We supply modules to builders of tablet dissolution test stations. They need a laboratory syringe pump that takes samples from eight vessels at once and pushes them through filters.

1. Eight channels, always moving the same volume together. 10 mL a stroke; larger samples may take two strokes.
2. Volume settable in steps of 0.01 mL or finer.
3. Works at 5.5 bar. A full empty stroke takes 15 s at most.
4. Every channel switches between its inlet and outlet line within 1 s, and can draw or push through either.
5. A blocked line must not burst anything: below 10 bar in that channel, whichever line is selected.
6. Plungers stay put when power fails under pressure.
7. Liquids are dilute acid media and bleach. Drips and splashes must not reach mains parts.
8. A user changes any channel's wetted parts from the front, with one hand tool and the case closed. Valve seals last 20,000 switchings.
9. Bench space: 280 mm wide, 170 mm deep, 340 mm high. Mass up to 8 kg. Must not fall when tilted 10 degrees (IEC 61010-1).
10. Interfaces: 1/4-28 UNF flat-bottom tube fittings; IEC 60320 C14 mains inlet, 115 or 230 V, 2 A at most; two DE-9 sockets for RS-232. The station commands it, so no keypad.
11. 150 a year. This is an upper-middle-priced instrument: reliability comes before the last saving, but tooling must suit the volume.

The maker is an instrument firm with machining, sheet metal work, printing and a wiring bench. Its suppliers offer moulding, casting, extrusion, gear cutting, coating, circuit boards and catalogue motion parts.

# The design

## What eight full syringes ask of one pump

A 14.6 mm bore and a 60 mm stroke give 167 mm² × 60 mm = 10.0 mL. At 5.5 bar the liquid pushes back with 0.55 × 167 = 92 N. With about 14 N of seal friction that is 106 N a channel, or 850 N for eight.

The other load cases are:

- **Blocked lines:** relief at 8 bar leaves 134 + 14 = about 150 N on a plunger, and 1,190 N if all eight are blocked.
- **Filling:** a full vacuum pulls 17 + 14 = 31 N on a plunger.
- **Stall:** the drive can push 2,000 N for a moment at 25 % screw efficiency. A friction of 0.1 would make it 2,900 N, so the current limit must be set by measured thrust.

## Choosing the layout

The channels never differ, so one bar moves all plungers and one motor turns all valves. Syringes and valves hang outside the front, where the user can reach them. Drives and electrics stay inside.

| Choice | Taken | Alternative | Why it loses |
|---|---|---|---|
| Plunger drives | One for 850 N | Eight for 106 N each | Eight motors and drivers to keep in step, for no separate motion |
| Screw | Tr12x2 | Ball screw, lead 2 | Less seal friction, the liquid turns it back with 624 × 2/2π × 0.9 = 0.18 N m; without a brake, only the motor's detent torque resists |
| Motor | Beside the screw, by belt | In line below it | Needs 1.08 N m where this motor runs at 0.55; even this motor, encoder and coupling take about 95 mm where 56 is free, and a stronger one takes more, so the pump grows past 340 mm |
| Guides | Profile rails | Round shafts, plain bushes | At friction 0.2 they add 4 × 375 × 0.2 = 300 N of drag |
| Valves | Ganged rotary plugs | Two check valves a channel | Cannot push and draw through either line |

## Turning 850 N into motor torque

At 25 % efficiency the greased screw needs 850 × 2/(2π × 0.25) = 1.08 N m. A 15:45 tooth belt at 95 % brings this to 0.38 N m at the motor, which gives 0.55 running. The drive is therefore rated 1,200 N, just above eight lines blocked at 8 bar.

The belt pulls 0.55/0.00716 = 77 N running and 126 N at the motor's 0.9 N m limit, of 168 allowed. The screw's lead angle is 3.3 degrees, well below its friction angle of about 5.9 degrees at a friction of 0.1, so it holds without power.

Two 7000 angular contact bearings take thrust both ways at the lower end. A 608 steadies the top, and its outer ring floats so that the screw can lengthen.

A 1.8 degree motor step moves 1/300 mm, or 0.56 µL.

## Syringes 38 mm ahead of the screw

This offset makes a moment of 850 × 38 = 32 N m. Four MGN9C blocks, 43 mm apart along the stroke, take 32,300/43.1/2 = 375 N each, and 880 N at a stall. They are rated 1,860 N running and 2,550 N at rest.

The bearing housing's bore leaves 31 mm of the lower plate's 63 mm width. Carried by the guide posts alone, a stall would give 2,000 × 214/4 = 107 N m over 31 × 12 mm, or 144 MPa. The alloy bears that, but at 850 N the plate would sag by about 0.3 mm, worth 0.05 mL in a syringe. Four 4 mm dowels therefore tie the plate to the case front, which works as its web. Their holes are reamed through both pieces together.

## Eight valves on one rack

Each valve is a PTFE cone in a hard body, pressed home by a 52 N spring. On a 15 degree cone this gives 201 N of normal force. At friction 0.1 and a radius of 4.6 mm, one plug needs 0.09 N m and eight need about 0.75. Gear friction may raise that to 1.2. The geared motor gives 0.22 × 13.7 × 0.8 = 2.4 N m and turns 120 degrees in 0.5 s.

The channel pitch is ten rack teeth, 25.13 mm, so all shafts stand at one angle. An off-centre blade and slot let a valve go on one way round only.

The plug can follow its seat by 1.5 mm. After 1.2 mm the spring still gives 27 N, and the gland can be screwed in by 0.8 mm. Those 1.2 mm are 0.32 mm on the radius. At a PTFE wear rate of 0.001 mm³/N m, 1.3 MPa and 9.6 mm of sliding, they last 0.32/(0.001 × 1.3 × 0.0096) = 25,600 switchings, before creep.

## When a filter blocks

The plug cannot serve as relief, since its spring is set for sealing. Each valve has a 3 mm ball on a branch of the syringe passage, open to it in every plug position. A spring of 1.5 N on a 1.9 mm² ring lifts at 8 bar. At 0.3 mm lift the spring force corresponds to 9.2 bar. The glass then carries 6.1 MPa of hoop stress, of about 7 usually allowed for borosilicate.

## Materials and processes at 150 a year

Moulds and casting dies would hardly pay back at this number, so forms come from sheet, bar and plate. The valve bodies, at 1,200 a year, may be an exception; a mould for them must be quoted against milling.

| Pieces | Material | Process and what it asks |
|---|---|---|
| Case, end panels, tray, belt guard | Aluminium 5052 | Laser and brake; open seams absorb bending scatter |
| Plates, posts, carriage, plunger bar, gear housing | Aluminium 6061 | Milling; related seats cut in one set-up |
| Valve seat and retainer | Aluminium 6061, anodised | Milling |
| Valve bodies, glands | PPSU | Milling; turning |
| Plugs, tips, liners, rod guides | PTFE | Turning, plugs then milled; soft seals backed by springs or O-rings |
| Valve stems, syringe caps, discs, rods; pins, shafts, lead screw | Stainless 316; 303 | Turning, some then milled or hobbed |
| Drive nut; rack | Phosphor bronze; brass | Turning; milling and toothing |
| Splash shield | PP V0 | Laser, hot folding |
| Plunger guard | Clear PC V0 | Milling from sheet, hot folding |

Motors, rails, bearings, belt, pulleys, glass barrels, springs, supply and connectors are bought.

## Keeping liquid from the mains

The plunger slots admit splashes. A folded shield stands between them and the electrics, and its apron runs forward over the switch and inlet. Two floor holes drain what enters. A groove on each valve shaft sheds drips outside the wall. The plain steel rails and blocks stand on the shield's wet side and must become stainless. A relief that lifts wets its 316 spring, which can pit in acid or bleach and needs a resistant nickel alloy. The data end's rear vents open behind the shield, so the splash test must include them.

No cable moves: the flags travel and the optical sensors stand still. Motor, encoder, sensor and data leads end in keyed plugs. Both end panels have service loops.

## Building it and changing a syringe

The valve drive and railed posts go on the upper plate. Screw, motor, belt and carriage go on the lower one. The upper assembly is lowered so that its rails run through the blocks. This frame passes sideways into the case front, then the electrics, back and ends follow. The valves and syringes come next, and the plunger guard last.

Each valve and syringe forms one unit. To change it, the user switches off and takes off the plunger guard, undoes the unit's two tube nuts, its thumb screw and the retainer's four M3 screws, then pulls the unit forward. The case back opens for belt service; with it, both end panels and the upper back screws off and the leads freed, the electronics tray slides out sideways.

## Guarding the plungers, and a firm stance

With up to 2,000 N the plungers can crush a finger, even at 5 mm/s. A clear guard, 2 mm thick, therefore encloses their travel. If it ended at the foot of the barrels, a finger could reach down between two of them. It runs up to the valves instead, where 5.5 mm stays open, and a folded floor closes it below. Slits round the floor, 3 mm at the wall and 5 mm at the sides, let drips out. Four M3 screws hold the guard, so it opens only with the hex key. A label on it must tell the user to switch off at the mains first; the model does not have it yet.

With the guard, the pump's centre of mass lies an estimated 44 mm behind the case's face and 173 mm up. Front feet 17.5 mm behind the face would let it tip at 11 degrees. They stand 12 mm behind it and bear to within 4 mm of it, so 40/173 gives about 13 degrees.

## Check against the brief

| Need | Result | Verdict |
|---|---|---|
| 1. Eight equal channels, 10 mL | 10.0 mL | Met |
| 2. 0.01 mL steps | 0.56 µL a full step | Met; accuracy to be tested |
| 3. 5.5 bar; 15 s empty | 850 of 1,200 N; 12 s at 5 mm/s | Met by calculation |
| 4. Switching in 1 s, either direction | 0.5 s | Met |
| 5. Below 10 bar when blocked | 8 bar opening, 9.2 at full lift | To be tested |
| 6. Holds without power | Self-locking screw, 3.3 against 5.9 degrees | Met |
| 7. Acid, bleach, splashes | Shield, drains, resistant wetted parts but for the relief springs | Springs and rails to be changed; then to be tested |
| 8. Front service; 20,000 switchings | One hex key; estimated 25,000 before creep | Access met; life to be tested |
| 9. Size | 254 × 154 × 302 mm without plugs and tubes | Met by the pump itself; missed with straight plugs at both ends, when it takes more than 280 mm; tube nuts and bends must be chosen to fit the 38 mm left above |
| 9. Mass; 10 degree tilt | Estimated 7.2 kg, with its leads perhaps 7.4; about 13 degrees | To be tested |
| 10. Interfaces | As asked; 60/(115 × 0.5) = 1.04 A at a power factor of 0.5 | Met; the fast 2 A fuses against the supply's switch-on surge to be tested |
| 11. 150 a year, price | No dedicated moulds | Not costed; pieces, bought units and assembly to be priced |

Of these weak spots I accept the first two; the others stay open:

- Removing the retainer unclamps all eight valves.
- The case front and lower plate must be replaced as a pair.
- A valve-drive stall puts about 190 N on a gear head rated for 100 N, for a moment. A stronger gear head must be chosen.
- A full stall on the bottom stop bends the bearing cap past its yield. The bottom sensor and stall detection must prevent it, and the 3 mm cap must become thick enough to bear it.

## A guard without a switch, and long plugs

The model that follows has neither of these two changes, and needs both before release.

- The mains switch is the only manual stop, and with the guard off nothing else keeps the plungers from crushing a finger. Opening the guard must cut power to both motors, and this is missed. Still to be worked out are a switch that the guard holds closed, its place behind the wet front, its leads to the board, and a circuit that stops both motors even when one contact sticks.
- Straight plugs overrun the bench width, so that need is missed. The pump must take angled ones, with its inlet and data sockets sunk far enough to keep pump and plugs within 280 mm. The case leaves 30 mm for both ends together. The plugs have to be chosen, the depth of each recess follows from them, and the leads behind need new ways.

design.py (build123d, millimetres) builds the pieces and their assembly, and ends with product, the parts list, where each made piece names the folder of its shop programs. Its other words: bodies: what moves as one, the first standing still; joins: how the copies of a body hold; joints: a tree, each at 0 in the pose drawn; holds_by: the pair that keeps a setting, or hand, or load; stops: copies that meet at the end of a range; couples: gears, screws, belts and cables; springs: their two ends; cables: drawn only; order: each copy with the way it comes from, and how far; show: about six seconds of the product at work; yearly: how many are made in a year; spec: the ratings, loads, sizes and flows of such a product; drives: what moves each axis; tools: tool points with their payload; tolerances: datums, sizes and fits that matter, by piece. Part 1 of 4:

FILE: design.py
"""One stepper lifts all eight plungers through a belt and a lead screw; a second turns all eight plug valves through a rack.
The outer face of the front wall is x = 0, the syringes stand in a row along y, and the mains end is -y."""
import math

from build123d import *


# ---------------------------------------------------------------- threads and fits
PITCH = {3: 0.5, 4: 0.7, 5: 0.8, 6.35: 25.4 / 28, 8: 1.25, 12: 0.75}
TAP_DRILL = {3: 2.5, 4: 3.3, 5: 4.2, 6.35: 5.5, 12: 11.2}
CLEAR = {3: 3.4, 4: 4.5, 5: 5.5}
SINK_D = 5.8  # countersink for ISO 7046 M3
LEAD_IN = 0.4
TIGHT = 0.02  # interference of a press fit
DOWEL_D, DOWEL_DEPTH = 3, 6  # ISO 2338 3 x 12, half in each piece
DOWEL_SLOT = (DOWEL_D + TIGHT + 1, DOWEL_D + TIGHT)  # of two dowels far apart, one locates and the other only clocks, in a slot along their line

# ---------------------------------------------------------------- case
CASE_H, CASE_D, FOOT_H = 292, 125, 10
CASE_W = 250  # along the row
WALL, BEND_R = 3, 4
TOP_Z = FOOT_H + CASE_H
SEAM_Z, SEAM_GAP = 168, 0.6  # open seam across the back
FLOOR_SEAM_X, FLOOR_GAP = -36, SEAM_GAP  # the sleeve is bent in two parts; the back unscrews with the floor behind this line and opens the belt drive
STRAP_W, STRAP_T, STRAP_L = 20, 5, 160  # inside, over that seam
STRAP_SPOTS = [(s * STRAP_W / 4, y) for s in (1, -1) for y in (-70, 0, 70)]
FLOOR_SCREWS = [(FLOOR_SEAM_X + u, y) for u, y in STRAP_SPOTS]  # three in the front part, then three in the back
PANEL_T, PANEL_SUNK, PANEL_GAP = 2, 3, 0.5
END_Y = CASE_W / 2 - PANEL_SUNK - PANEL_T  # inner faces of the end panels
LOWER_Z, UPPER_Z = 75, 237  # the two levels of the frame
FRONT_SCREW_X, REAR_SCREW_X = -9, 9 - CASE_D
PANEL_SCREWS = [(x, z) for x in (REAR_SCREW_X, FRONT_SCREW_X) for z in (LOWER_Z, UPPER_Z)]
FACE_SCREW_Y = (-80, -35, 35, 80)
# Dowels make the face a web of the lower plate: the inner pair take 260 N each at 850 N of thrust and hand it on toward the posts.
# A face screw is left with 120 N of shear, and 210 N at a stall.
# The bare plate is screwed to the bare wall, the four holes are drilled and reamed through both, and the two stay a pair.
FACE_DOWEL_Y, FACE_DOWEL_D, FACE_DOWEL_L = (-95, -22, 22, 95), 4, 12
FLOOR_DRAINS, FLOOR_DRAIN_D = [(-12, -58), (-12, 58)], 4  # let out what comes in through the slots
BACK_SCREW_Y = (-90, 0, 90)
FOOT_X, FOOT_Y = (-12, 17.5 - CASE_D), (-105, 105)  # the front feet stand as far forward as the floor's bend lets their screws; the pump tips that way first
FOOT_WEB = 4

# ---------------------------------------------------------------- mains end and data end, as (x, z)
INLET_AT, INLET_CUT, INLET_EARS, INLET_FLANGE = (-40, 37), (27.5, 31.5), 36, 3  # IEC 60320 C14 with fuse drawer
INLET_SCREWS = [(INLET_AT[0] + s * INLET_EARS / 2, INLET_AT[1]) for s in (-1, 1)]
INLET_DEPTH, INLET_TABS = 25, [(-8, 8), (8, 8), (0, -8)]  # live, neutral, earth
DRAWER_UP, FUSE_SPOTS = 9, (-5, 5)
SWITCH_AT, SWITCH_CUT = (-46, 75), (13, 19.2)
SWITCH_DEPTH, SWITCH_TABS = 11, [(x, y) for y in (-4, 4) for x in (-3.7, 3.7)]
TAB_L, RECEPTACLE_L = 7, 16
STUD_AT, STUD_D = (-41, 58.5), 4
CASE_STUD_AT = (-15, -82)  # (x, y) of the case's own earth stud, in the front part of its floor
TOOTHED_T, LUG_T, LUG_L, LUG_WIRE, EARTH_NUT_H = 0.5, 0.8, 17, 2.1, 3.2
FIRST_NUT = TOOTHED_T + LUG_T  # up the stud: the inlet's earth has a nut of its own, the bonding wires lie back to back under a second
BONDS = FIRST_NUT + EARTH_NUT_H + LUG_T
CLINCH_D = 4.2  # hole for M3 clinch nuts and standoffs
DATA_AT, DATA_CUT, JACK_PITCH, JACK_HOLE = [(-85, 95), (-85, 118)], (18.4, 10), 25, 3.2  # two DE-9 sockets
JACK_H = 6.2 - PANEL_T  # so that a plug goes fully home
JACK_SCREWS = [(x + s * JACK_PITCH / 2, z) for x, z in DATA_AT for s in (-1, 1)]
VENT_L, VENT_W = 36, 3
VENTS = [(-CASE_D / 2 + s * 22, z + 7 * k) for z in (28, 256) for k in range(5) for s in (-1, 1)]

# ---------------------------------------------------------------- valve gearing
MODULE, TEETH, PRESSURE_ANGLE, BACKLASH = 0.8, 20, 20, 0.06
GEAR_R, TOOTH_PITCH = MODULE * TEETH / 2, math.pi * MODULE
GEAR_TIP_D, GEAR_W = MODULE * (TEETH + 2), 7.8
VALVE_TURN = 120
RACK_TRAVEL = GEAR_R * math.radians(VALVE_TURN)

# ---------------------------------------------------------------- the row
CHANNELS = 8
CHANNEL_PITCH = 10 * TOOTH_PITCH  # whole rack teeth, so that all valves stand at one angle
ROW_Y = [(i - (CHANNELS - 1) / 2) * CHANNEL_PITCH for i in range(CHANNELS)]
SYRINGE_X, VALVE_Z, PIN_Z = 10, 289, 172.5
STROKE, OVERRUN = 60, 0.5  # 10 mL; the stops lie a little beyond each end

# ---------------------------------------------------------------- valves, seat and retainer; heights from the valve axis
VALVE_TOP, VALVE_BOTTOM = TOP_Z - VALVE_Z, -12.5
VALVE_W, VALVE_T, PORT_AT = 24, 17, 8  # PORT_AT: from the valve's back to its three ports
VALVE_X = SYRINGE_X - PORT_AT
# The plug is a cone under a spring of 52 N: 1.3 MPa on its seat, and 0.1 N m to turn. It is free to follow its seat by 1.5.
# After 1.2, which is 0.32 of wear and creep on the radius, the spring's 27 N still give 0.9 MPa on the shorter seat, and the way is as open as when new.
PLUG_D, PLUG_TAPER, PLUG_AT, PLUG_L, PLUG_BEDS = 9, 15, 5.4, 6, 0.02  # PLUG_D at the ports; PLUG_TAPER in degrees a side
PLUG_WEAR, PLUG_FOLLOW = 1.2, 1.5  # along its axis
PASSAGE_D, PASSAGE_SLANT, WAY_W, WAY_DEPTH, WAY_END_D = 1.5, 20, 2, 1.2, 6  # the way is a groove round the plug, with round ends
PLUG_WAYS = (270 - VALVE_TURN, 270)  # output port to syringe; a turn later, syringe to input port
STEM_AT, STEM_D, STEM_BORE, CORE_FLATS, CORE_CUT, CORE_R, CORE_TIGHT = 0.2, 7.55, 7.6, 4.8, 1.6, 1.4, 0.04
STEM_HUB, CORE_L = PLUG_AT - STEM_AT, PLUG_L - 0.1
BLADE_IN = 2.8  # the shaft's blade in the stem of a new valve
STEM_SLOT_W, STEM_SLOT_DEPTH, STEM_SLOT_OFF = 2.65, BLADE_IN + PLUG_FOLLOW, 0.8  # off centre, so that the valve goes on one way round only
RAMP_L, RAMP_ANGLE = 0.8, 30  # on slot and blade: they turn a plug home from 15 degrees off
RAMP_W = RAMP_L * math.tan(math.radians(RAMP_ANGLE))
SPRING_D, SPRING_BORE, SPRING_FREE, SPRING_L, SPRING_RATE = 9.5, 6.5, 6.5, 4, 21
SPRING_STRIP, SPRING_TURNS, SPRING_WAVES = 0.21, 14, 3.5  # the strip's thickness, its active turns, and the waves in each
GLAND_D, GLAND_L, GLAND_CUP_D, GLAND_CUP, GLAND_KEY = 12, 1.5, SPRING_D + 0.2, 2, 4  # M12 x 0.75, just under flush; it can be screwed in after a worn plug
GLAND_AT, GLAND_THREAD, CHAMBER_DEPTH = PLUG_AT + PLUG_L + SPRING_L, 4.4, VALVE_T - PLUG_AT - PLUG_L
WEEP_W, WEEP_DEPTH, WEEP_ANGLE = 2.5, 1, 210  # the plug's small end drains to the valve's side, midway between two slots of the face
DRAIN_AT, DRAIN_DEPTH = (4, 12.8), 10  # its large end drains through the underside
PORT_D, PORT_DEPTH, PORT_RUN_OUT = 6.35, 6.35, 1.4  # 1/4-28 UNF flat-bottom ports of the standard depth
PORT_Y = 6  # leaves room between two tube nuts of 9.5
PORT_FLOOR, PORT_BOSS_D, SEAL_SQUEEZE = -6.8, 10, 0.15  # the syringe's cap lands on the boss once it has squeezed its seal so far
# A relief ball opens the syringe's passage to a drain in every position of the plug. It seats on a ring of 1.9 mm2 under 1.5 N, and so lifts at 8 bar.
# A blocked line then puts 150 N on its plunger, 67 MPa in the pin and 5.3 MPa round the glass; eight of them put 1190 N on the drive.
RELIEF_UP, RELIEF_FEED_D, RELIEF_LIFT = (PORT_FLOOR - PLUG_D / 2) / 2, 0.8, 0.3
RELIEF_APEX, RELIEF_CONE, RELIEF_BALL_D, RELIEF_DRAIN_AT = 3.2, 118, 3, (6.9, 8.5)  # its seat is a drill's point, from the valve's middle
RELIEF_WIRE, RELIEF_SPRING_D, RELIEF_FREE, RELIEF_SPRING_L, RELIEF_RATE = 0.25, 2.5, 4.8, 2.8, 0.75
RELIEF_SCREW_D, RELIEF_SCREW_L, RELIEF_THREAD = 4, 3, 4.3  # set on the test bench, under thread lock
RELIEF_BORE = TAP_DRILL[RELIEF_SCREW_D]
RELIEF_SEAT_AT = RELIEF_APEX + RELIEF_BORE / 2 / math.tan(math.radians(RELIEF_CONE / 2))
RELIEF_BALL_AT = RELIEF_APEX + RELIEF_BALL_D / 2 / math.sin(math.radians(RELIEF_CONE / 2))
RELIEF_SPRING_AT = RELIEF_BALL_AT + math.sqrt(RELIEF_BALL_D ** 2 - (RELIEF_SPRING_D - 2 * RELIEF_WIRE) ** 2) / 2
VALVE_PIN_SPOTS, VALVE_PIN_HOLE, VALVE_PIN_DEPTH, VALVE_PIN_L = [(-7, -9), (7, -9)], 3.1, 6, 16
VALVE_PINS = [(y + u, v) for y in ROW_Y for u, v in VALVE_PIN_SPOTS]
SEAL_D, SEAL_T = 5.3, 1.5
BLOCK_L, NEST_L = 206, 2 * ROW_Y[-1] + VALVE_W + 0.6  # seat and retainer, and the room between their cheeks
SEAT_T, RETAINER_X, RETAINER_T, BLOCK_EDGE = 5.5, 6, 15.5, 0.3
RETAINER_NEST = VALVE_X + VALVE_T - RETAINER_X
RETAINER_SCREW_Y = [k * CHANNEL_PITCH for k in (-3, -1, 1, 3)]  # each between two valves
SHAFT_HOLE, WALL_HOLE, SEAT_PIN_HOLE, SCREW_NOTCH_D = 7, 4, 3.1, 4
SEAT_SHAFT_HOLE = 9  # wider than the wall's, so that drips run outward

# ---------------------------------------------------------------- syringe and plunger
BORE_D, GLASS_D = 14.6, 17
CAP_D, CAP_Z, CAP_H = 19, 264.5, 10.5
CAP_SOCKET, CAP_SOCKET_D, CAP_HOLE = 9, 17.1, 3
GLASS_RING, RING_GROOVE_W, RING_GROOVE_D = (12, 1.5), 2, 12.2  # the O-rings in both ends of the glass are squeezed by a fifth
LAND_D = BORE_D + 0.06  # tight in the glass
LINER_D, LINER_FLANGE_D, LINER_FLANGE, LINER_LAND = CAP_HOLE + 0.08, 16.9, 1, 1
LINER_SPIGOT = LINER_LAND + RING_GROOVE_W
GLASS_TOP = CAP_Z + CAP_SOCKET - LINER_FLANGE
LINER_Z = GLASS_TOP - LINER_SPIGOT
SEAL_Z = VALVE_Z + PORT_FLOOR - SEAL_T
PORT_MOUTH = CAP_Z + CAP_H + SEAL_SQUEEZE - VALVE_Z  # the boss's face, from the valve axis
NOSE_TOP, NOSE_NECK_D, NOSE_NECK_L = SEAL_Z - CAP_Z, 5.1, 1.3  # 1/4-28 UNF
GUIDE_Z, GUIDE_D, GUIDE_FLANGE, GUIDE_H, GUIDE_SPIGOT_D = 179, 18, 4, 11, 14.4
GUIDE_RING_AT = 8.5
GUIDE_BORE, GUIDE_RECESS_D, GUIDE_RECESS = 5.3, 9.6, 4.5
GLASS_Z = GUIDE_Z + GUIDE_FLANGE
GLASS_L, LINER_L = GLASS_TOP - GLASS_Z, SEAL_Z - LINER_Z
TIP_Z, TIP_H, TIP_D = 257, 11.5, 14.3
# The tip snaps over three low barbs, 0.15 a side, which PTFE springs back from. It may turn on them, so turning the barrel does not move it along the rod.
# Drawing a vacuum pulls 31 N: 5.4 MPa behind the barbs.
BARBS, BARB_D, BARB_NECK_D, BARB_LAND, BARB_L = (1.2, 3.7, 6.2), 4.2, 3.8, 0.3, 1.2  # BARBS: their backs, from the tip's
TIP_HOLE_D, TIP_HOLE_DEPTH, TIP_CATCH_D, TIP_CATCH_L = BARB_NECK_D + 0.1, 8, BARB_D + 0.1, 1.3
TIP_LANDS, TIP_LAND_L, TIP_RAMP = (3, 7.5), 0.5, 0.7  # an O-ring under the front land keeps it on the glass, cold or worn
TIP_BOSS_D, TIP_SKIRT_D, TIP_RING, TIP_RING_ROOM, TIP_MOUTH = 7.8, 12.8, (7.5, 3), 4, 0.3  # the O-ring is squeezed by a sixth between boss and skirt
TIP_GROOVE_DEPTH = TIP_LANDS[1] + TIP_RING_ROOM / 2
DISC_D, DISC_T, DISC_HOLE = 13.5, 2.5, BARB_D + 0.1
FOLLOWER_D, FOLLOWER_BORE, FOLLOWER_L = TIP_SKIRT_D - 0.3, TIP_BOSS_D + 0.4, TIP_GROOVE_DEPTH - TIP_RING_ROOM  # the boss has room to swell over the barbs
EYE_D, EYE_T, EYE_H, EYE_BELOW, EYE_HOLE, EYE_THREAD = 9, 5.5, 14, 4, 5, 5.5
ROD_D, ROD_Z = 5, PIN_Z - EYE_BELOW + EYE_H
ROD_L = TIP_Z - DISC_T - ROD_Z
ROD_STUD, NECK_D, NECK_L = 4.5, 2.3, 1.3  # M3 into the eye, under thread lock, with its relief
THUMB_D, THUMB_HEAD, THUMB_COLLAR_D, THUMB_COLLAR, THUMB_THREAD = 13.5, 4.5, 6, 7.7, 6

# ---------------------------------------------------------------- guides: two MGN9 rails on posts, each with two MGN9C blocks
TRACK_Y, TRACK_W, TRACK_H, TRACK_L, TRACK_SUNK = (-107, 107), 9, 6.5, 135, 3.5  # TRACK_SUNK: its screws' heads
TRACK_SCREWS = [20 * k for k in range(-3, 4)]
RUNNER_W, RUNNER_L, RUNNER_H, RUNNER_UNDER, RUNNER_THREAD = 20, 28.9, 10, 2, 3
RUNNER_SCREWS = [(u * 15 / 2, v * 10 / 2) for u in (-1, 1) for v in (-1, 1)]
POST_X, POST_W, POST_T, POST_EDGE, POST_SUNK = -13.5, 16, 12, 1.5, 2  # POST_SUNK: in a pocket of each plate
# A post is pushed against its pockets' rear walls, with the face that is cut in one set-up with the rail's channel; all the room lies on its other side.
POST_ROOM, POST_SIDE_ROOM = 0.2, 0.1
POST_POCKET, POST_POCKET_R = (POST_T + POST_ROOM, POST_W + POST_SIDE_ROOM), 1.6
POST_POCKETS = [(POST_X + POST_ROOM / 2, y) for y in TRACK_Y]
POST_SCREW_OUT, POST_THREAD, POST_HEAD_ROOM = 2.5, 9.5, 9.5  # its M5 screws stand outside the gear housing's legs
POST_SCREWS = [(POST_X, y + math.copysign(POST_SCREW_OUT, y)) for y in TRACK_Y]
CHANNEL_W, CHANNEL_DEPTH = TRACK_W + 0.05, 1
TRACK_X = POST_X - POST_T / 2 + CHANNEL_DEPTH  # the rail's foot

# ---------------------------------------------------------------- plunger bar and carriage
BAR_X, BAR_T, BAR_H = -14, 10, 22  # BAR_X: its back
BAR_L = 2 * TRACK_Y[1] - RUNNER_W - 0.1  # the carriage's web fits between the blocks
PIN_HEAD_D, PIN_HEAD_L, PIN_SEAT_D, PIN_ROOT_D, PIN_D, PIN_END_D, PIN_THREAD = 9, 2, 7.2, 7, 6, EYE_HOLE - 0.05, 7
PIN_SHOULDER = SYRINGE_X - EYE_T / 2 - BAR_X
PIN_L = PIN_SHOULDER + EYE_T - 0.2
PIN_RECESS_D, BAR_RECESS_D, BAR_SCREW_SUNK = 9.5, 8.5, 4.4
BAR_SCREW_Y = [k * CHANNEL_PITCH for k in (-2, -1, 1, 2)]
BAR_DOWELS = [(-69, -6.5), (69, -6.5)]
SLOT_W, SLOT_Z = PIN_ROOT_D + 1, (PIN_Z - STROKE - 1, PIN_Z + 1)
NUT_BOSS_T, NUT_BOSS_W = 28, 38
AXIS_X = BAR_X - NUT_BOSS_T / 2
WING_X, WING_T, WING_H, WING_Y, WING_FILLET = TRACK_X - RUNNER_H, 9.5, 72, (84, TRACK_Y[1] + RUNNER_W / 2 + 0.5), 7  # WING_X: its face on the blocks
NUT_D, NUT_L, NUT_FLANGE_D, NUT_FLANGE, NUT_HOLE, NUT_SCREW_Y = 20, 28, 38, 5, 20.5, (-14.5, 14.5)
NUT_Z = PIN_Z + BAR_H / 2 + NUT_FLANGE - NUT_L

# ---------------------------------------------------------------- frame
LOWER_T, UPPER_T, RAIL, RAIL_H = 12, 10, 12, 10
LOWER_BOTTOM, LOWER_TOP = LOWER_Z - LOWER_T / 2, LOWER_Z + LOWER_T / 2
UPPER_BOTTOM, UPPER_TOP = UPPER_Z - UPPER_T / 2, UPPER_Z + UPPER_T / 2
POST_Z, POST_L = (LOWER_TOP + UPPER_BOTTOM) / 2, UPPER_BOTTOM - LOWER_TOP + 2 * POST_SUNK
SLEEVE_SPOTS, SLEEVE_D, SLEEVE_RECESS_D, SLEEVE_RECESS = [(-31, -90), (-31, 90)], 10, 6, 4
SLEEVE_L = (UPPER_BOTTOM - LOWER_TOP - STROKE - 2 * OVERRUN - WING_H) / 2
WING_TOP = UPPER_BOTTOM - SLEEVE_L - OVERRUN - PIN_Z  # above the pins
WING_BOTTOM = WING_TOP - WING_H
RUNNERS = [(y, up) for up in (WING_BOTTOM + RUNNER_L / 2, WING_TOP - RUNNER_L / 2) for y in TRACK_Y]
WING_SCREWS = [(y + u, up + v) for y, up in RUNNERS for u, v in RUNNER_SCREWS]
PLATE_FILLET, EDGE_THREAD = 7, 7
SHIELD_X, APRON_X = -56, -36.5  # the lower plate's rear edges, which carry the splash shield
LOWER_BACK_X = -66
LOWER_OUTLINE = [(-WALL, -END_Y), (-WALL, END_Y), (SHIELD_X, END_Y), (SHIELD_X, 78), (-105, 78), (-105, 16), (LOWER_BACK_X, 16), (LOWER_BACK_X, -12), (APRON_X, -40), (APRON_X, -97), (-22, -97), (-22, -END_Y)]
UPPER_OUTLINE = [(-WALL, -END_Y), (-WALL, END_Y), (-54, END_Y), (-54, 80), (-43, 69), (-43, -97), (-23, -97), (-23, -END_Y)]
UPPER_WINDOWS, UPPER_WINDOW = [(-26, -46), (-26, 46)], (20, 42)
PAD_T, PAD_X, PAD_Y = 5, -44, (16, 78)  # the lower plate is thinned under the motor
PAD_WALL_L = 2  # the pad's side walls end square this far behind the plate's edges, where they are still 2 thick
PAD_WALL_ENDS = [(x - PAD_WALL_L, y) for x, y in zip((LOWER_BACK_X, SHIELD_X), PAD_Y)]
TRAY_X, TRAY_T, TRAY_W = WALL + RAIL - CASE_D, 2, 224
TRAY_SCREW_Y = (-105, 105)
TRAY_WINDOWS = [((55, 112), (94, 52)), ((-55, 215), (94, 22)), ((58, 186), (84, 52)), ((-82, 145), (34, 92)), ((-31, 145), (34, 92))]

# ---------------------------------------------------------------- lead screw Tr12x2 (ISO 2904), its bearings and belt
LEAD, SCREW_D, SCREW_ROOT_D, NUT_CORE_D, NUT_ROOT_D, FLANK, GROOVE_TIP = 2, 12, 9.5, 10, 12.5, 30, 0.64
FIXED_BEARING, TOP_BEARING = (10, 26, 8), (8, 22, 7)  # 7000 angular contact and 608: bore, outside, width
HOUSING_D, HOUSING_FLANGE_D, HOUSING_LIP, HOUSING_LIP_D, HOUSING_CAP_T = 32, 48, 2, 21, 3
HOUSING_H = HOUSING_LIP + 2 * FIXED_BEARING[2]
HOUSING_TOP = HOUSING_H - 0.1  # the cap clamps the outer rings, not the housing
HOUSING_SCREWS = [(20 * math.cos(math.radians(a)), 20 * math.sin(math.radians(a))) for a in (60, 120, 240, 300)]  # clear of the plate's narrow sections beside the bore
BEARING_Z, COLLAR_Z = LOWER_BOTTOM + HOUSING_LIP, LOWER_BOTTOM + HOUSING_H
TOP_FLOAT, TOP_LIP_D = 0.4, 18  # the top bearing is tight on the screw, and its outer ring floats in the plate
TOP_SEAT_D, TOP_SEAT_DEPTH, TOP_BEARING_Z = TOP_BEARING[1] + 0.02, TOP_BEARING[2] + 2 * TOP_FLOAT, UPPER_BOTTOM + TOP_FLOAT
COLLAR_D, COLLAR_L, SPACER_L, SPACER_BORE = 14, 4, 3, 8.1
PULLEY_H, PULLEY_HUB, PULLEY_FLANGE, PULLEY_SEAT_D = 24.5, 6.5, 1, 8
PULLEY_Z = BEARING_Z - SPACER_L - PULLEY_H
SCREW_Z, LOCK_THREAD_L, LOCK_NECK_D, LOCK_NECK_L = PULLEY_Z - 13, 12, 6.3, 2  # M8 for the lock nut
FLAT_DEPTH, SCREW_FLAT_L = 0.5, 7
THREAD_Z, RUN_OUT_D = (96.5, 200.5), 9.2
BELT_PITCH, BELT_LENGTH, BELT_W, BELT_T, SCREW_TEETH, MOTOR_TEETH = 3, 225, 15, 1.2, 45, 15  # HTD 3M: it pulls 77 N running and 126 N at a stall, of 168 N allowed
BIG_R, SMALL_R = (n * BELT_PITCH / (2 * math.pi) for n in (SCREW_TEETH, MOTOR_TEETH))
BELT_STRAIGHT = BELT_LENGTH - math.pi * (BIG_R + SMALL_R)
BELT_CENTRES = (BELT_STRAIGHT + math.sqrt(BELT_STRAIGHT ** 2 - 8 * (BIG_R - SMALL_R) ** 2)) / 4
PITCH_LINE = 0.38  # of the belt, outside the pulley's teeth
MOTOR_X, MOTOR_Z = -74, LOWER_BOTTOM + PAD_T
MOTOR_Y = math.sqrt(BELT_CENTRES ** 2 - (MOTOR_X - AXIS_X) ** 2)
MOTOR_W, MOTOR_L, MOTOR_HOLES, MOTOR_PILOT_D, MOTOR_SHAFT_D = 56.4, 56, 47.14, 38.1, 6.35  # NEMA 23
MOTOR_SHAFT_L, ENCODER_D, ENCODER_L = 30, 30, 14
MOTOR_SCREWS = [(u * MOTOR_HOLES / 2, v * MOTOR_HOLES / 2) for u in (-1, 1) for v in (-1, 1)]
TENSION, PILOT_SLOT_W = 3, 38.4  # the motor slides along y to tension the belt

# ---------------------------------------------------------------- valve drive; heights from the valve axis
GEARCASE_X, GEARCASE_T, GEARCASE_L, GEARCASE_DEPTH, COVER_T = -19, 16, 210, 10, 4  # GEARCASE_X: its open back
COVER_X = GEARCASE_X - COVER_T
GEARCASE_TOP, GEARCASE_BAND, GEARCASE_FOOT = 6, -27, UPPER_TOP - VALVE_Z
ARCH_Y, ARCH_FILLET = (24, 84), 6  # an opening each side of the middle leg
POCKET_D = 19
BUSH_D, BUSH_L, BUSH_FLANGE_D, BUSH_FLANGE, JOURNAL_D = 8, 4, 12, 1, 5.97
RACK_CORE, RACK_W, RACK_PLAY, RACK_THREAD = 8, 9.8, 0.3, 5  # RACK_CORE: between its two pitch lines
RACK_UP, DRIVE_UP = -GEAR_R - RACK_CORE / 2, -2 * GEAR_R - RACK_CORE
RACK_H = RACK_CORE + 2 * MODULE
RACK_X = GEARCASE_X + (GEARCASE_DEPTH - RACK_W) / 2
RACK_TOP_GAPS, RACK_UNDER_GAPS = range(-43, 38), range(-9, 4)
RACK_ENDS = ((RACK_TOP_GAPS[0] - 0.5) * TOOTH_PITCH, (RACK_TOP_GAPS[-1] + 0.5) * TOOTH_PITCH)
TONGUE_UP, TONGUE_H, TONGUE_L, GROOVE_H, GROOVE_DEPTH = -1.2, 2.9, 2.3, 3, 2.5
GEAR_AT = COVER_T + (GEARCASE_DEPTH - GEAR_W) / 2  # from the back of the cover
BLADE_T = STEM_SLOT_W - 0.15
BLADE_L, SHAFT_L = BLADE_IN + PLUG_FOLLOW, VALVE_X + STEM_AT + BLADE_IN - COVER_X
DRIP_AT, DRIP_W, DRIP_D = 0.3 - COVER_X, 0.9, 4.9  # a groove just outside the wall sheds what creeps along the shaft
HUB_BUSH = (12, 15, GEARCASE_T - GEARCASE_DEPTH)  # bore, outside, length
PINION_HUB_D, PINION_L, PINION_BORE, GEAR_SHAFT_D, PINION_FLOAT = HUB_BUSH[0] - 0.03, 14.4, 8.03, 8, 0.2  # it floats on its key between bush and gear head
PINION_SHOULDER_D, PINION_SHOULDER = 13.8, (GEARCASE_DEPTH + GEAR_W) / 2 - PINION_FLOAT
KEY_W, KEY_L, KEY_TOP, KEYWAY_TO = 2, 10, 4.8, 5  # DIN 6885 2 x 2 in the gear head's shaft
GEARHEAD_PILOT_D, GEARHEAD_PILOT, GEARHEAD_CLEAR_D = 22, 2, 18.5
GEARHEAD_SEAT_D, GEARHEAD_SEAT = GEARHEAD_PILOT_D + 0.04, GEARHEAD_PILOT + 0.2
PINION_COLLAR = GEAR_AT - GEARHEAD_PILOT - PINION_FLOAT
GEARHEAD_SINK_D = 6.8  # the screw heads lie well under the rack
GEARHEAD_SCREWS = [(14 * math.cos(math.radians(a)), 14 * math.sin(math.radians(a))) for a in (45, 135, 225, 315)]
COVER_SCREWS = [*((k * CHANNEL_PITCH, 1) for k in (-4, -2, 2, 4)), *((y, -22) for y in (-4 * CHANNEL_PITCH, -31, 31, 4 * CHANNEL_PITCH))]
COVER_DOWELS = [(-90, -22), (90, -22)]
LEG_X, LEG_SCREW_Y, LEG_DOWEL_Y, LEG_THREAD = GEARCASE_X + GEARCASE_T / 2, (-89, -18, 18, 89), (-96, 96), 9

# ---------------------------------------------------------------- flags and slot sensors
FLAG_T, FLAG_RELIEF, SENSOR_EARS, SENSOR_FOOT = 1, 0.6, 19, 2.5
RACK_FLAG_Y, RACK_FLAG_W, RACK_FLAG_UP, RACK_FLAG_SCREWS = 50, 16, (-30, 3.5), (-4, 4)
NOTCH_Y, NOTCH_TOP = (RACK_FLAG_Y - RACK_FLAG_W / 2 - 0.2, RACK_FLAG_Y + RACK_FLAG_W / 2 + RACK_TRAVEL + 0.2), -6
VALVE_SENSOR_AT = (RACK_X - FLAG_T / 2, 73)
VALVE_SENSOR_SCREWS = [(VALVE_SENSOR_AT[0] + s * SENSOR_EARS / 2, VALVE_SENSOR_AT[1]) for s in (-1, 1)]
FLAG_UP, FLAG_LEGS, FLAG_BEND_R = (WING_BOTTOM - 2.5, WING_TOP + 2.5), (10, 14), 1  # heights from the pins; its foot and its vane, over the outside
FLAG_X, FLAG_Y, FLAG_SCREW_IN, FLAG_SCREW_UP = WING_X - WING_T, WING_Y[0] + FLAG_LEGS[0], 6, (-5, 33)  # FLAG_X, FLAG_Y: its outer corner
STROKE_SENSOR_AT = (-48, FLAG_Y - FLAG_T / 2)
STROKE_SENSOR_SCREWS = [(STROKE_SENSOR_AT[0], STROKE_SENSOR_AT[1] + s * SENSOR_EARS / 2) for s in (-1, 1)]

# ---------------------------------------------------------------- supply and board, as (y, z) on the tray
SUPPLY_AT, SUPPLY_SIZE, SUPPLY_SCREWS = (-56.5, 149.5), (97, 99, 30), [(0, -27.5), (0, 27.5)]
TERMINALS, TERMINAL_UP = [-38.5 + 9.5 * k for k in range(5)], 16  # L, N, earth, 0 V, +24 V
BOARD_AT, BOARD_SIZE, BOARD_T, BOARD_R, BOARD_HOLE, STANDOFF_L = (58, 186), (100, 80), 1.6, 2, 3.2, 8
BOARD_SCREWS = [(u, v) for u in (-46, 0, 46) for v in (-36, 36)]
BOARD_X = TRAY_X + STANDOFF_L
CLIP_AT, CLIP_UP = (107, 118), 4  # holds the bottom sensor's lead away from the moving flag
XH_PITCH, XH_HOLE = 2.5, 1  # JST XH
HEADERS = {  # reference: ways, middle of the pin row
    "J1": (2, (-32, -33)),  # 24 V
    "J2": (4, (-15, -33)),  # plunger motor
    "J3": (4, (-15, 33)),  # valve motor
    "J4": (3, (30, 33)),  # home sensor
    "J5": (3, (14, 33)),  # valve sensor
    "J6": (3, (12, -33)),  # bottom sensor
    "J7": (6, (30, -33)),  # both data sockets
    "J8": (5, (9, -16)),  # encoder
}

# ---------------------------------------------------------------- splash shield and belt guard
# The shield parts the slotted front from all the electrics. At the mains end its apron runs forward over the switch and the inlet, and drips in front of them.
SHIELD_T, SHIELD_BEND_R, SHIELD_Y, SHIELD_LIP_X, SHIELD_HEM = 1.5, 2, END_Y - 0.5, -36, LOWER_TOP + 0.5  # SHIELD_HEM: its lower edge, over the plate
APRON_Y, APRON_RELIEF, APRON_KNEES, APRON_FALL, APRON_END_X = -44, 1.5, (85.5, 67), 15, -9  # it leans in at 45 degrees to the first knee, and falls on from the second
SHIELD_PROFILE = [(SHIELD_LIP_X, UPPER_TOP), (SHIELD_X, UPPER_TOP), (SHIELD_X, APRON_KNEES[0] + APRON_X - SHIELD_X), (APRON_X, APRON_KNEES[0]), (APRON_X, APRON_KNEES[1]),
                  (APRON_END_X, APRON_KNEES[1] - (APRON_END_X - APRON_X) * math.tan(math.radians(APRON_FALL)))]  # (x, z) along its wet face
SHIELD_FORK = SHIELD_PROFILE[2][1] + 3  # the apron parts from the straight wall here
MOTOR_NOTCH, ENCODER_NOTCH, SHIELD_TAB_Y = (16, 80, 131), (30, 64, 145), 86  # from y, to y, up to z
SHIELD_EDGE = [(APRON_Y + APRON_RELIEF, SHIELD_FORK), (APRON_Y + APRON_RELIEF, SHIELD_HEM), (MOTOR_NOTCH[0], SHIELD_HEM), MOTOR_NOTCH[::2], (ENCODER_NOTCH[0], MOTOR_NOTCH[2]),
               ENCODER_NOTCH[::2], ENCODER_NOTCH[1:], (ENCODER_NOTCH[1], MOTOR_NOTCH[2]), MOTOR_NOTCH[1:], (MOTOR_NOTCH[1], SHIELD_HEM),
               (SHIELD_TAB_Y, SHIELD_HEM), (SHIELD_TAB_Y, LOWER_BOTTOM), (SHIELD_Y, LOWER_BOTTOM)]  # (y, z) along the straight wall's lower edge
SENSOR_LEAD_Y, LEAD_HOLE_D = STROKE_SENSOR_AT[1] - 4, 10  # a sensor's plug passes through
LEAD_HOLES = [(SENSOR_LEAD_Y, LOWER_TOP + 8), (SENSOR_LEAD_Y, UPPER_BOTTOM - 6)]
SHIELD_TOP_SCREWS, SHIELD_FOOT_SCREWS = [(-39.5, -80), (-39.5, 112)], [(APRON_X, -78), (APRON_X, -52), (SHIELD_X, 112)]
# The guard stands on the case's back part, under the apron, and keeps the mains panel's service loops out of the belt drive.
GUARD_T, GUARD_BEND_R, GUARD_Y, GUARD_FOOT_W, GUARD_FOOT_X, GUARD_R = 1, 1, -48, 14, (-117, -48), 1.5
FLOOR_Z = FOOT_H + WALL
GUARD_LOW, GUARD_TOP = FLOOR_Z + STRAP_T + 0.5, LOWER_BOTTOM - 1
GUARD_OUTLINE = [(GUARD_FOOT_X[1], GUARD_LOW), (-WALL - 1, GUARD_LOW), (-WALL - 1, 55), (APRON_X - 3, 64.5), (APRON_X - 3, GUARD_TOP),
                 (WALL + 1 - CASE_D, GUARD_TOP), (WALL + 1 - CASE_D, GUARD_LOW), (GUARD_FOOT_X[0], GUARD_LOW)]  # (x, z) above its foot
GUARD_SCREWS = [(x, GUARD_Y + 8.5) for x in (-108, -57)]
# The plunger guard stands on the face, round the syringes. It reaches up to the valves, since a finger fits between two barrels.
PLUNGER_GUARD_T, PLUNGER_GUARD_BEND_R, PLUNGER_GUARD_SLIT = 2, 2, 3  # PLUNGER_GUARD_SLIT: round its floor, for drips
PLUNGER_GUARD_X, PLUNGER_GUARD_Y, PLUNGER_GUARD_Z = 27, (99, 114), (100, VALVE_Z + VALVE_BOTTOM - 1)  # inner faces of front, sides and floor; the flanges' edges and the top
PLUNGER_GUARD_SCREWS = [(y, z) for y in (-108.5, 108.5) for z in (120, 220)]

# The way a placed piece's own Z points.
UP, DOWN = Location(), Rot(180, 0, 0)
FRONT, BACK = Plane.YZ.location, Plane((0, 0, 0), (0, -1, 0), (-1, 0, 0)).location
NEAR, FAR = Plane.XZ.location, Plane((0, 0, 0), (-1, 0, 0), (0, 1, 0)).location
ON, UNDER = (Align.CENTER, Align.CENTER, Align.MIN), (Align.CENTER, Align.CENTER, Align.MAX)


def at(x, y, z, facing=UP):
    return Pos(x, y, z) * facing


# ================================================================ features, cut at the current Locations
def drilled(d, depth):
    Cylinder(d / 2, depth, align=UNDER, mode=Mode.SUBTRACT)


def sunk(mouth_d, d):
    Cone(d / 2, mouth_d / 2, (mouth_d - d) / 2, align=UNDER, mode=Mode.SUBTRACT)


def bored(d, depth):
    drilled(d, depth)
    sunk(d + 2 * LEAD_IN, d)


def countersunk(depth, mouth_d=SINK_D):
    drilled(CLEAR[3], depth)
    sunk(mouth_d, CLEAR[3])


def drill_depth(size, thread):
    return round(thread + 3 * PITCH[size], 1)


def tapped(size, thread):
    drilled(size, thread)
    drilled(TAP_DRILL[size], drill_depth(size, thread))


def half_section(corners):
    """The sketch of a turned piece, from its (radius, z) corners."""
    with BuildSketch(Plane.XZ) as section:
        Polygon(*corners, align=None)
    return section.sketch


def ring_corners(bore, d, z0, z1, edge=0.3):
    """A plain ring with all four edges chamfered."""
    a, b = bore / 2, d / 2
    return [(a, z0 + edge), (a + edge, z0), (b - edge, z0), (b, z0 + edge), (b, z1 - edge), (b - edge, z1), (a + edge, z1), (a, z1 - edge)]


def land_corners(d, land_d, middle, length, ramp):
    """A sealing land that stands up from the diameter d, with a ramp on each side."""
    low, high = middle - length / 2, middle + length / 2
    return [(d / 2, low - ramp), (land_d / 2, low), (land_d / 2, high), (d / 2, high + ramp)]


def gear_outline():
    """Involute teeth; one stands on each axis."""
    base_r, root_r = GEAR_R * math.cos(math.radians(PRESSURE_ANGLE)), GEAR_R - 1.25 * MODULE

    def involute(r):
        angle = math.acos(min(base_r / r, 1))
        return math.tan(angle) - angle

    def flank(r, side):
        angle = (TOOTH_PITCH / 2 - BACKLASH) / (2 * GEAR_R) + involute(GEAR_R) - involute(r)
        return r * math.cos(angle), side * r * math.sin(angle)

    with BuildSketch() as tooth:
        with BuildLine():
            for side in (-1, 1):
                Polyline((0, 0), flank(base_r, side))
                ThreePointArc(flank(base_r, side), flank(GEAR_R, side), flank(GEAR_TIP_D / 2, side))
            ThreePointArc(flank(GEAR_TIP_D / 2, -1), (GEAR_TIP_D / 2, 0), flank(GEAR_TIP_D / 2, 1))
        make_face()
    with BuildSketch() as gear:
        Circle(root_r)
        with PolarLocations(0, TEETH):
            add(tooth.sketch)
    return gear.sketch


def thread_groove(root_d, crest_d):
    """One right-hand turn of the trapezoidal groove, starting on +X at z = 0."""
    depth = (crest_d - root_d) / 2 * 1.2
    mouth = GROOVE_TIP / 2 + abs(depth) * math.tan(math.radians(FLANK / 2))
    r = root_d / 2
    with BuildPart() as turn:
        with BuildLine() as path:
            Helix(LEAD, LEAD, r)
        sweep(half_section([(r, -GROOVE_TIP / 2), (r + depth, -mouth), (r + depth, mouth), (r, GROOVE_TIP / 2)]), path.line, is_frenet=True)
    return turn.part


# ================================================================ case
def sleeve_section(front):
    """The front or the back part of the sleeve's section, between the two seams."""
    side = 1 if front else -1
    with BuildSketch(Plane.XZ) as section:
        with Locations((-CASE_D / 2, FOOT_H + CASE_H / 2)):
            RectangleRounded(CASE_D, CASE_H, BEND_R + WALL)
            RectangleRounded(CASE_D - 2 * WALL, CASE_H - 2 * WALL, BEND_R, mode=Mode.SUBTRACT)
        with Locations((FLOOR_SEAM_X + side * FLOOR_GAP / 2, SEAM_Z + side * SEAM_GAP / 2)):
            Rectangle(CASE_D, CASE_H, align=Align.MAX, mode=Mode.SUBTRACT if front else Mode.INTERSECT)
    return section.sketch


def make_case_front():
    """Front lip of the floor, the slotted face, the top and the upper back."""
    with BuildPart() as case:
        extrude(sleeve_section(front=True), CASE_W / 2, both=True)
        with BuildSketch(Plane.YZ):
            with Locations([(y, sum(SLOT_Z) / 2) for y in ROW_Y]):
                SlotCenterToCenter(SLOT_Z[1] - SLOT_Z[0], SLOT_W, rotation=90)
        extrude(amount=-WALL, mode=Mode.SUBTRACT)
        with Locations([at(0, y, VALVE_Z, FRONT) for y in ROW_Y]):
            drilled(SHAFT_HOLE, WALL)
        with Locations([at(0, y, VALVE_Z + up, FRONT) for y, up in VALVE_PINS] + [at(0, y, VALVE_Z, FRONT) for y in RETAINER_SCREW_Y]):
            drilled(WALL_HOLE, WALL)
        with Locations([at(0, y, z, FRONT) for y in FACE_SCREW_Y for z in (LOWER_Z, UPPER_Z)] + [at(-CASE_D, y, UPPER_Z, BACK) for y in BACK_SCREW_Y]):
            countersunk(WALL)
        with Locations([at(x, y, FOOT_H, DOWN) for x, y in FLOOR_SCREWS[:3]]):
            countersunk(WALL)
        with Locations([at(FOOT_X[0], y, FOOT_H, DOWN) for y in FOOT_Y]):
            drilled(3, WALL)
        with Locations(at(*CASE_STUD_AT, FOOT_H, DOWN)):
            drilled(STUD_D, WALL)
        with Locations([at(x, y, FOOT_H, DOWN) for x, y in FLOOR_DRAINS]):
            drilled(FLOOR_DRAIN_D, WALL)
        with Locations([at(0, y, LOWER_Z, FRONT) for y in FACE_DOWEL_Y]):
            drilled(FACE_DOWEL_D + TIGHT, WALL)
        with Locations([at(0, y, z, FRONT) for y, z in PLUNGER_GUARD_SCREWS]):
            drilled(3, WALL)
    return case.part


def make_case_back():
    """The service cover: most of the floor, and the lower back."""
    with BuildPart() as case:
        extrude(sleeve_section(front=False), CASE_W / 2, both=True)
        with Locations([at(-CASE_D, y, LOWER_Z, BACK) for y in BACK_SCREW_Y] + [at(x, y, FOOT_H, DOWN) for x, y in FLOOR_SCREWS[3:]]):
            countersunk(WALL)
        with Locations([at(FOOT_X[1], y, FOOT_H, DOWN) for y in FOOT_Y] + [at(x, y, FOOT_H, DOWN) for x, y in GUARD_SCREWS]):
            drilled(3, WALL)
    return case.part


def make_floor_strap():
    with BuildPart() as strap:
        Box(STRAP_W, STRAP_L, STRAP_T, align=ON)
        with Locations([(u, y, STRAP_T) for u, y in STRAP_SPOTS]):
            drilled(3, STRAP_T)
    return strap.part


PANEL_AT, PANEL_SIZE = (-CASE_D / 2, FOOT_H + CASE_H / 2), (CASE_D - 2 * (WALL + PANEL_GAP), CASE_H - 2 * (WALL + PANEL_GAP))
PANEL_R, CUT_R = BEND_R - PANEL_GAP, 1


def make_mains_panel():
    with BuildPart() as panel:
        with BuildSketch():
            with Locations(PANEL_AT):
                RectangleRounded(*PANEL_SIZE, PANEL_R)
            with Locations(INLET_AT):
                RectangleRounded(*INLET_CUT, CUT_R, mode=Mode.SUBTRACT)
            with Locations(SWITCH_AT):
                Rectangle(*SWITCH_CUT, mode=Mode.SUBTRACT)
            with Locations(INLET_SCREWS):
                Circle(CLINCH_D / 2, mode=Mode.SUBTRACT)
            with Locations(STUD_AT):
                Circle(STUD_D / 2, mode=Mode.SUBTRACT)
        extrude(amount=PANEL_T)
        with Locations([(x, z, PANEL_T) for x, z in PANEL_SCREWS]):
            countersunk(PANEL_T)
    return panel.part


def make_data_panel():
    """The far end, with the data sockets and the vents"""
    with BuildPart() as panel:
        with BuildSketch():
            with Locations(PANEL_AT):
                RectangleRounded(*PANEL_SIZE, PANEL_R)
            with Locations(DATA_AT):
                RectangleRounded(*DATA_CUT, CUT_R, mode=Mode.SUBTRACT)
            with Locations(JACK_SCREWS):
                Circle(JACK_HOLE / 2, mode=Mode.SUBTRACT)
            with Locations(VENTS):
                SlotOverall(VENT_L, VENT_W, mode=Mode.SUBTRACT)
        extrude(amount=PANEL_T)
        with Locations([at(x, z, 0, DOWN) for x, z in PANEL_SCREWS]):
            countersunk(PANEL_T)
    return panel.part


# ================================================================ frame
def make_rail():
    """Takes the back wall, the tray and both end panels."""
    with BuildPart() as rail:
        Box(2 * END_Y, RAIL_H, RAIL)
        with Locations([(y, 0, RAIL / 2) for y in BACK_SCREW_Y + TRAY_SCREW_Y]):
            drilled(3, RAIL)
        with Locations(at(END_Y, 0, 0, FRONT), at(-END_Y, 0, 0, BACK)):
            tapped(3, EDGE_THREAD)
    return rail.part


TRAY_AT, TRAY_SIZE, TRAY_R = (0, (LOWER_Z + UPPER_Z) / 2), (TRAY_W, UPPER_Z - LOWER_Z + RAIL), 4
TRAY_SCREWS = [(y, z) for y in TRAY_SCREW_Y for z in (LOWER_Z, UPPER_Z)]
TRAY_SUPPLY_SCREWS = [(SUPPLY_AT[0] + u, SUPPLY_AT[1] + v) for u, v in SUPPLY_SCREWS]
TRAY_STANDOFFS = [(BOARD_AT[0] + u, BOARD_AT[1] + v) for u, v in BOARD_SCREWS]


def make_tray():
    with BuildPart() as tray:
        with BuildSketch():
            with Locations(TRAY_AT):
                RectangleRounded(*TRAY_SIZE, TRAY_R)
            for middle, size in TRAY_WINDOWS:
                with Locations(middle):
                    RectangleRounded(*size, TRAY_R, mode=Mode.SUBTRACT)
            with Locations(TRAY_SCREWS + TRAY_SUPPLY_SCREWS):
                Circle(CLEAR[3] / 2, mode=Mode.SUBTRACT)
            with Locations(TRAY_STANDOFFS):
                Circle(CLINCH_D / 2, mode=Mode.SUBTRACT)
        extrude(amount=TRAY_T)
    return tray.part


def plate_corners(corners):
    """(x, y, radius): square where the plate meets the end panels, rounded elsewhere."""
    return [(x, y, PLATE_FILLET * (abs(y) < END_Y)) for x, y in corners]


def plate_outline(corners):
    with BuildSketch() as outline:
        Polygon(*reversed(corners), align=None)
        fillet(outline.vertices().filter_by(lambda v: abs(v.Y) < END_Y - 0.1), PLATE_FILLET)
    return outline.sketch


def edge_holes():
    """Where the face and the end panels are screwed to a plate whose middle is z = 0."""
    return [at(-WALL, y, 0, FRONT) for y in FACE_SCREW_Y] + [at(FRONT_SCREW_X, -END_Y, 0, NEAR), at(FRONT_SCREW_X, END_Y, 0, FAR)]


def post_pocket():
    """What is cut from a plate, under z = 0, for the end of a guide post."""
    with BuildPart() as pocket:
        with BuildSketch():
            RectangleRounded(*POST_POCKET, POST_POCKET_R)
        extrude(amount=-POST_SUNK)
        with BuildSketch():
            RectangleRounded(*(side + 2 * LEAD_IN for side in POST_POCKET), POST_POCKET_R + LEAD_IN)
        extrude(amount=-LEAD_IN, taper=45)
    return pocket.part


FACE_DOWEL_DEPTH = FACE_DOWEL_L - WALL + 1

def make_lower_plate():
    top, pocket = LOWER_T / 2, post_pocket()
    with BuildPart() as plate:
        extrude(plate_outline(LOWER_OUTLINE), top, both=True)
        with BuildSketch(Plane.XY.offset(top)):
            with Locations((PAD_X, PAD_Y[0])):
                RectangleRounded(CASE_D, PAD_Y[1] - PAD_Y[0], PLATE_FILLET, align=(Align.MAX, Align.MIN))
            with Locations(PAD_WALL_ENDS):
                Rectangle(PLATE_FILLET, 2 * PLATE_FILLET, align=(Align.MAX, Align.CENTER))
        extrude(amount=PAD_T - LOWER_T, mode=Mode.SUBTRACT)
        with BuildSketch():
            with Locations((MOTOR_X, MOTOR_Y)):
                SlotCenterToCenter(TENSION, PILOT_SLOT_W, rotation=90)
                with Locations(MOTOR_SCREWS):
                    SlotCenterToCenter(TENSION, CLEAR[4], rotation=90)
        extrude(amount=top, both=True, mode=Mode.SUBTRACT)
        with Locations((AXIS_X, 0, top)):
            bored(HOUSING_D, LOWER_T)
            with Locations(HOUSING_SCREWS):
                drilled(4, LOWER_T)
        with Locations([(x, y, top) for x, y in POST_POCKETS]):
            add(pocket, mode=Mode.SUBTRACT)
        with Locations([at(x, y, -top, DOWN) for x, y in POST_SCREWS]):
            drilled(CLEAR[5], LOWER_T)
            drilled(POST_HEAD_ROOM, LOWER_T - UPPER_T)
        with Locations([(x, y, top) for x, y in STROKE_SENSOR_SCREWS + SLEEVE_SPOTS]):
            drilled(3, LOWER_T)
        with Locations(edge_holes() + [at(x, y, 0, BACK) for x, y in SHIELD_FOOT_SCREWS]):
            tapped(3, EDGE_THREAD)
        with Locations([at(-WALL, y, 0, FRONT) for y in FACE_DOWEL_Y]):
            bored(FACE_DOWEL_D - TIGHT, FACE_DOWEL_DEPTH)
    return plate.part


def make_upper_plate():
    top, pocket = UPPER_T / 2, post_pocket()
    with BuildPart() as plate:
        extrude(plate_outline(UPPER_OUTLINE), top, both=True)
        with Locations(at(AXIS_X, 0, -top, DOWN)):
            bored(TOP_SEAT_D, TOP_SEAT_DEPTH)
            drilled(TOP_LIP_D, UPPER_T)
        with Locations([at(x, y, -top, DOWN) for x, y in POST_POCKETS]):
            add(pocket, mode=Mode.SUBTRACT)
        with Locations([(x, y, top) for x, y in POST_SCREWS]):
            drilled(CLEAR[5], UPPER_T)
        with Locations([(x, y, top) for x, y in STROKE_SENSOR_SCREWS + VALVE_SENSOR_SCREWS + SLEEVE_SPOTS + SHIELD_TOP_SCREWS]):
            drilled(3, UPPER_T)
        with BuildSketch():
            with Locations(UPPER_WINDOWS):
                RectangleRounded(*UPPER_WINDOW, PLATE_FILLET)
        extrude(amount=top, both=True, mode=Mode.SUBTRACT)
        with Locations([(LEG_X, y, top) for y in LEG_SCREW_Y]):
            drilled(CLEAR[4], UPPER_T)
        with Locations([(LEG_X, y, top) for y in LEG_DOWEL_Y]):
            drilled(DOWEL_D - TIGHT, UPPER_T)
        with Locations(edge_holes()):
            tapped(3, EDGE_THREAD)
    return plate.part


def make_guide_post():
    """Ties the two plates together and carries a rail in its channel. Y runs along it, Z toward the rail."""
    with BuildPart() as post:
        Box(POST_W, POST_L, POST_T)
        chamfer(post.edges().filter_by(Axis.Y), POST_EDGE)
        with Locations((0, 0, POST_T / 2)):
            Box(CHANNEL_W, POST_L, CHANNEL_DEPTH, align=UNDER, mode=Mode.SUBTRACT)
        with Locations([(0, v, POST_T / 2) for v in TRACK_SCREWS]):
            drilled(3, POST_T)
        with Locations(at(POST_SCREW_OUT, POST_L / 2, 0, FAR), at(POST_SCREW_OUT, -POST_L / 2, 0, NEAR)):
            tapped(5, POST_THREAD)
    return post.part


def make_stop_sleeve():
    with BuildPart() as sleeve:
        Cylinder(SLEEVE_D / 2, SLEEVE_L, align=ON)
        chamfer(sleeve.edges().sort_by(Axis.Z)[-1], LEAD_IN)
        with Locations((0, 0, SLEEVE_L)):
            drilled(CLEAR[3], SLEEVE_L)
            drilled(SLEEVE_RECESS_D, SLEEVE_RECESS)
    return sleeve.part


def folded_section(plane, corners, thickness, radius):
    """A strip with rounded bends that lies on the right of a chain of corners."""
    ways = [(Vector(b) - Vector(a)).normalized() for a, b in zip(corners, corners[1:])]
    sides = [Vector(way.Y, -way.X) for way in (ways[0], *ways, ways[-1])]
    behind = [Vector(corner) + (u + v) * thickness / (1 + u.dot(v)) for corner, u, v in zip(corners, sides, sides[1:])]
    with BuildSketch(plane) as section:
        Polygon(*corners, *(tuple(corner)[:2] for corner in reversed(behind)), align=None)
        for k, (u, v) in enumerate(zip(ways, ways[1:]), 1):
            inner, outer = (corners[k], behind[k]) if u.cross(v).Z > 0 else (behind[k], corners[k])
            fillet(section.vertices().sort_by_distance(inner)[0], radius)
            fillet(section.vertices().sort_by_distance(outer)[0], radius + thickness)
    return section.sketch


def make_splash_shield():
    """Its lip lies on the upper plate; apron and tab are screwed to the lower plate's rear edge."""
    with BuildPart() as shield:
        extrude(folded_section(Plane.XZ, [*SHIELD_PROFILE[:2], (SHIELD_X, SHIELD_FORK)], SHIELD_T, SHIELD_BEND_R), SHIELD_Y, both=True)
        extrude(folded_section(Plane.XZ.offset(-APRON_Y), [(SHIELD_X, SHIELD_FORK), *SHIELD_PROFILE[2:]], SHIELD_T, SHIELD_BEND_R), SHIELD_Y + APRON_Y, dir=(0, -1, 0))
        wall = Plane.YZ.offset(SHIELD_X)
        with BuildSketch(wall):
            Polygon(*SHIELD_EDGE, (SHIELD_Y, ENCODER_NOTCH[2] + 1), (SHIELD_EDGE[0][0], ENCODER_NOTCH[2] + 1), align=None)
        extrude(amount=SHIELD_T, dir=(-1, 0, 0))
        with BuildSketch(wall):
            Polygon(*SHIELD_EDGE[2:10], align=None)
            with Locations(LEAD_HOLES):
                Circle(LEAD_HOLE_D / 2)
        extrude(amount=SHIELD_T, both=True, mode=Mode.SUBTRACT)
        with Locations([at(x, y, UPPER_TOP, DOWN) for x, y in SHIELD_TOP_SCREWS] + [at(x, y, LOWER_Z, FRONT) for x, y in SHIELD_FOOT_SCREWS]):
            drilled(CLEAR[3], SHIELD_T)
    return shield.part


def make_belt_guard():
    with BuildPart() as guard:
        with BuildSketch(Plane.XZ.offset(-GUARD_Y)) as outline:
            Polygon(*GUARD_OUTLINE, align=None)
            fillet(outline.vertices().filter_by(lambda v: round(v.X) not in GUARD_FOOT_X), GUARD_R)
        extrude(amount=GUARD_T, dir=(0, 1, 0))
        foot = [(GUARD_Y + GUARD_FOOT_W, FLOOR_Z), (GUARD_Y, FLOOR_Z), (GUARD_Y, GUARD_LOW)]
        extrude(folded_section(Plane.YZ.offset(GUARD_FOOT_X[0]), foot, GUARD_T, GUARD_BEND_R), GUARD_FOOT_X[1] - GUARD_FOOT_X[0], dir=(1, 0, 0))
        with Locations([(x, y, FLOOR_Z + GUARD_T) for x, y in GUARD_SCREWS]):
            drilled(CLEAR[3], GUARD_T)
    return guard.part


def make_plunger_guard():
    """Flanges, sides and front are one folded strip; the floor folds back from the front."""
    (side, edge), (floor, top) = PLUNGER_GUARD_Y, PLUNGER_GUARD_Z
    fork = floor + 2 * PLUNGER_GUARD_BEND_R  # the sides begin above the floor's bend
    strip = [(0, -edge), (0, -side), (PLUNGER_GUARD_X, -side), (PLUNGER_GUARD_X, side), (0, side), (0, edge)]
    tongue = [(PLUNGER_GUARD_SLIT, floor), (PLUNGER_GUARD_X, floor), (PLUNGER_GUARD_X, fork)]
    with BuildPart() as guard:
        extrude(folded_section(Plane.XY.offset(fork), strip, PLUNGER_GUARD_T, PLUNGER_GUARD_BEND_R), top - fork, dir=(0, 0, 1))
        extrude(folded_section(Plane.XZ, tongue, PLUNGER_GUARD_T, PLUNGER_GUARD_BEND_R), side - PLUNGER_GUARD_SLIT, both=True)
        with Locations([at(PLUNGER_GUARD_T, y, z, FRONT) for y, z in PLUNGER_GUARD_SCREWS]):
            drilled(CLEAR[3], PLUNGER_GUARD_T)
    return guard.part
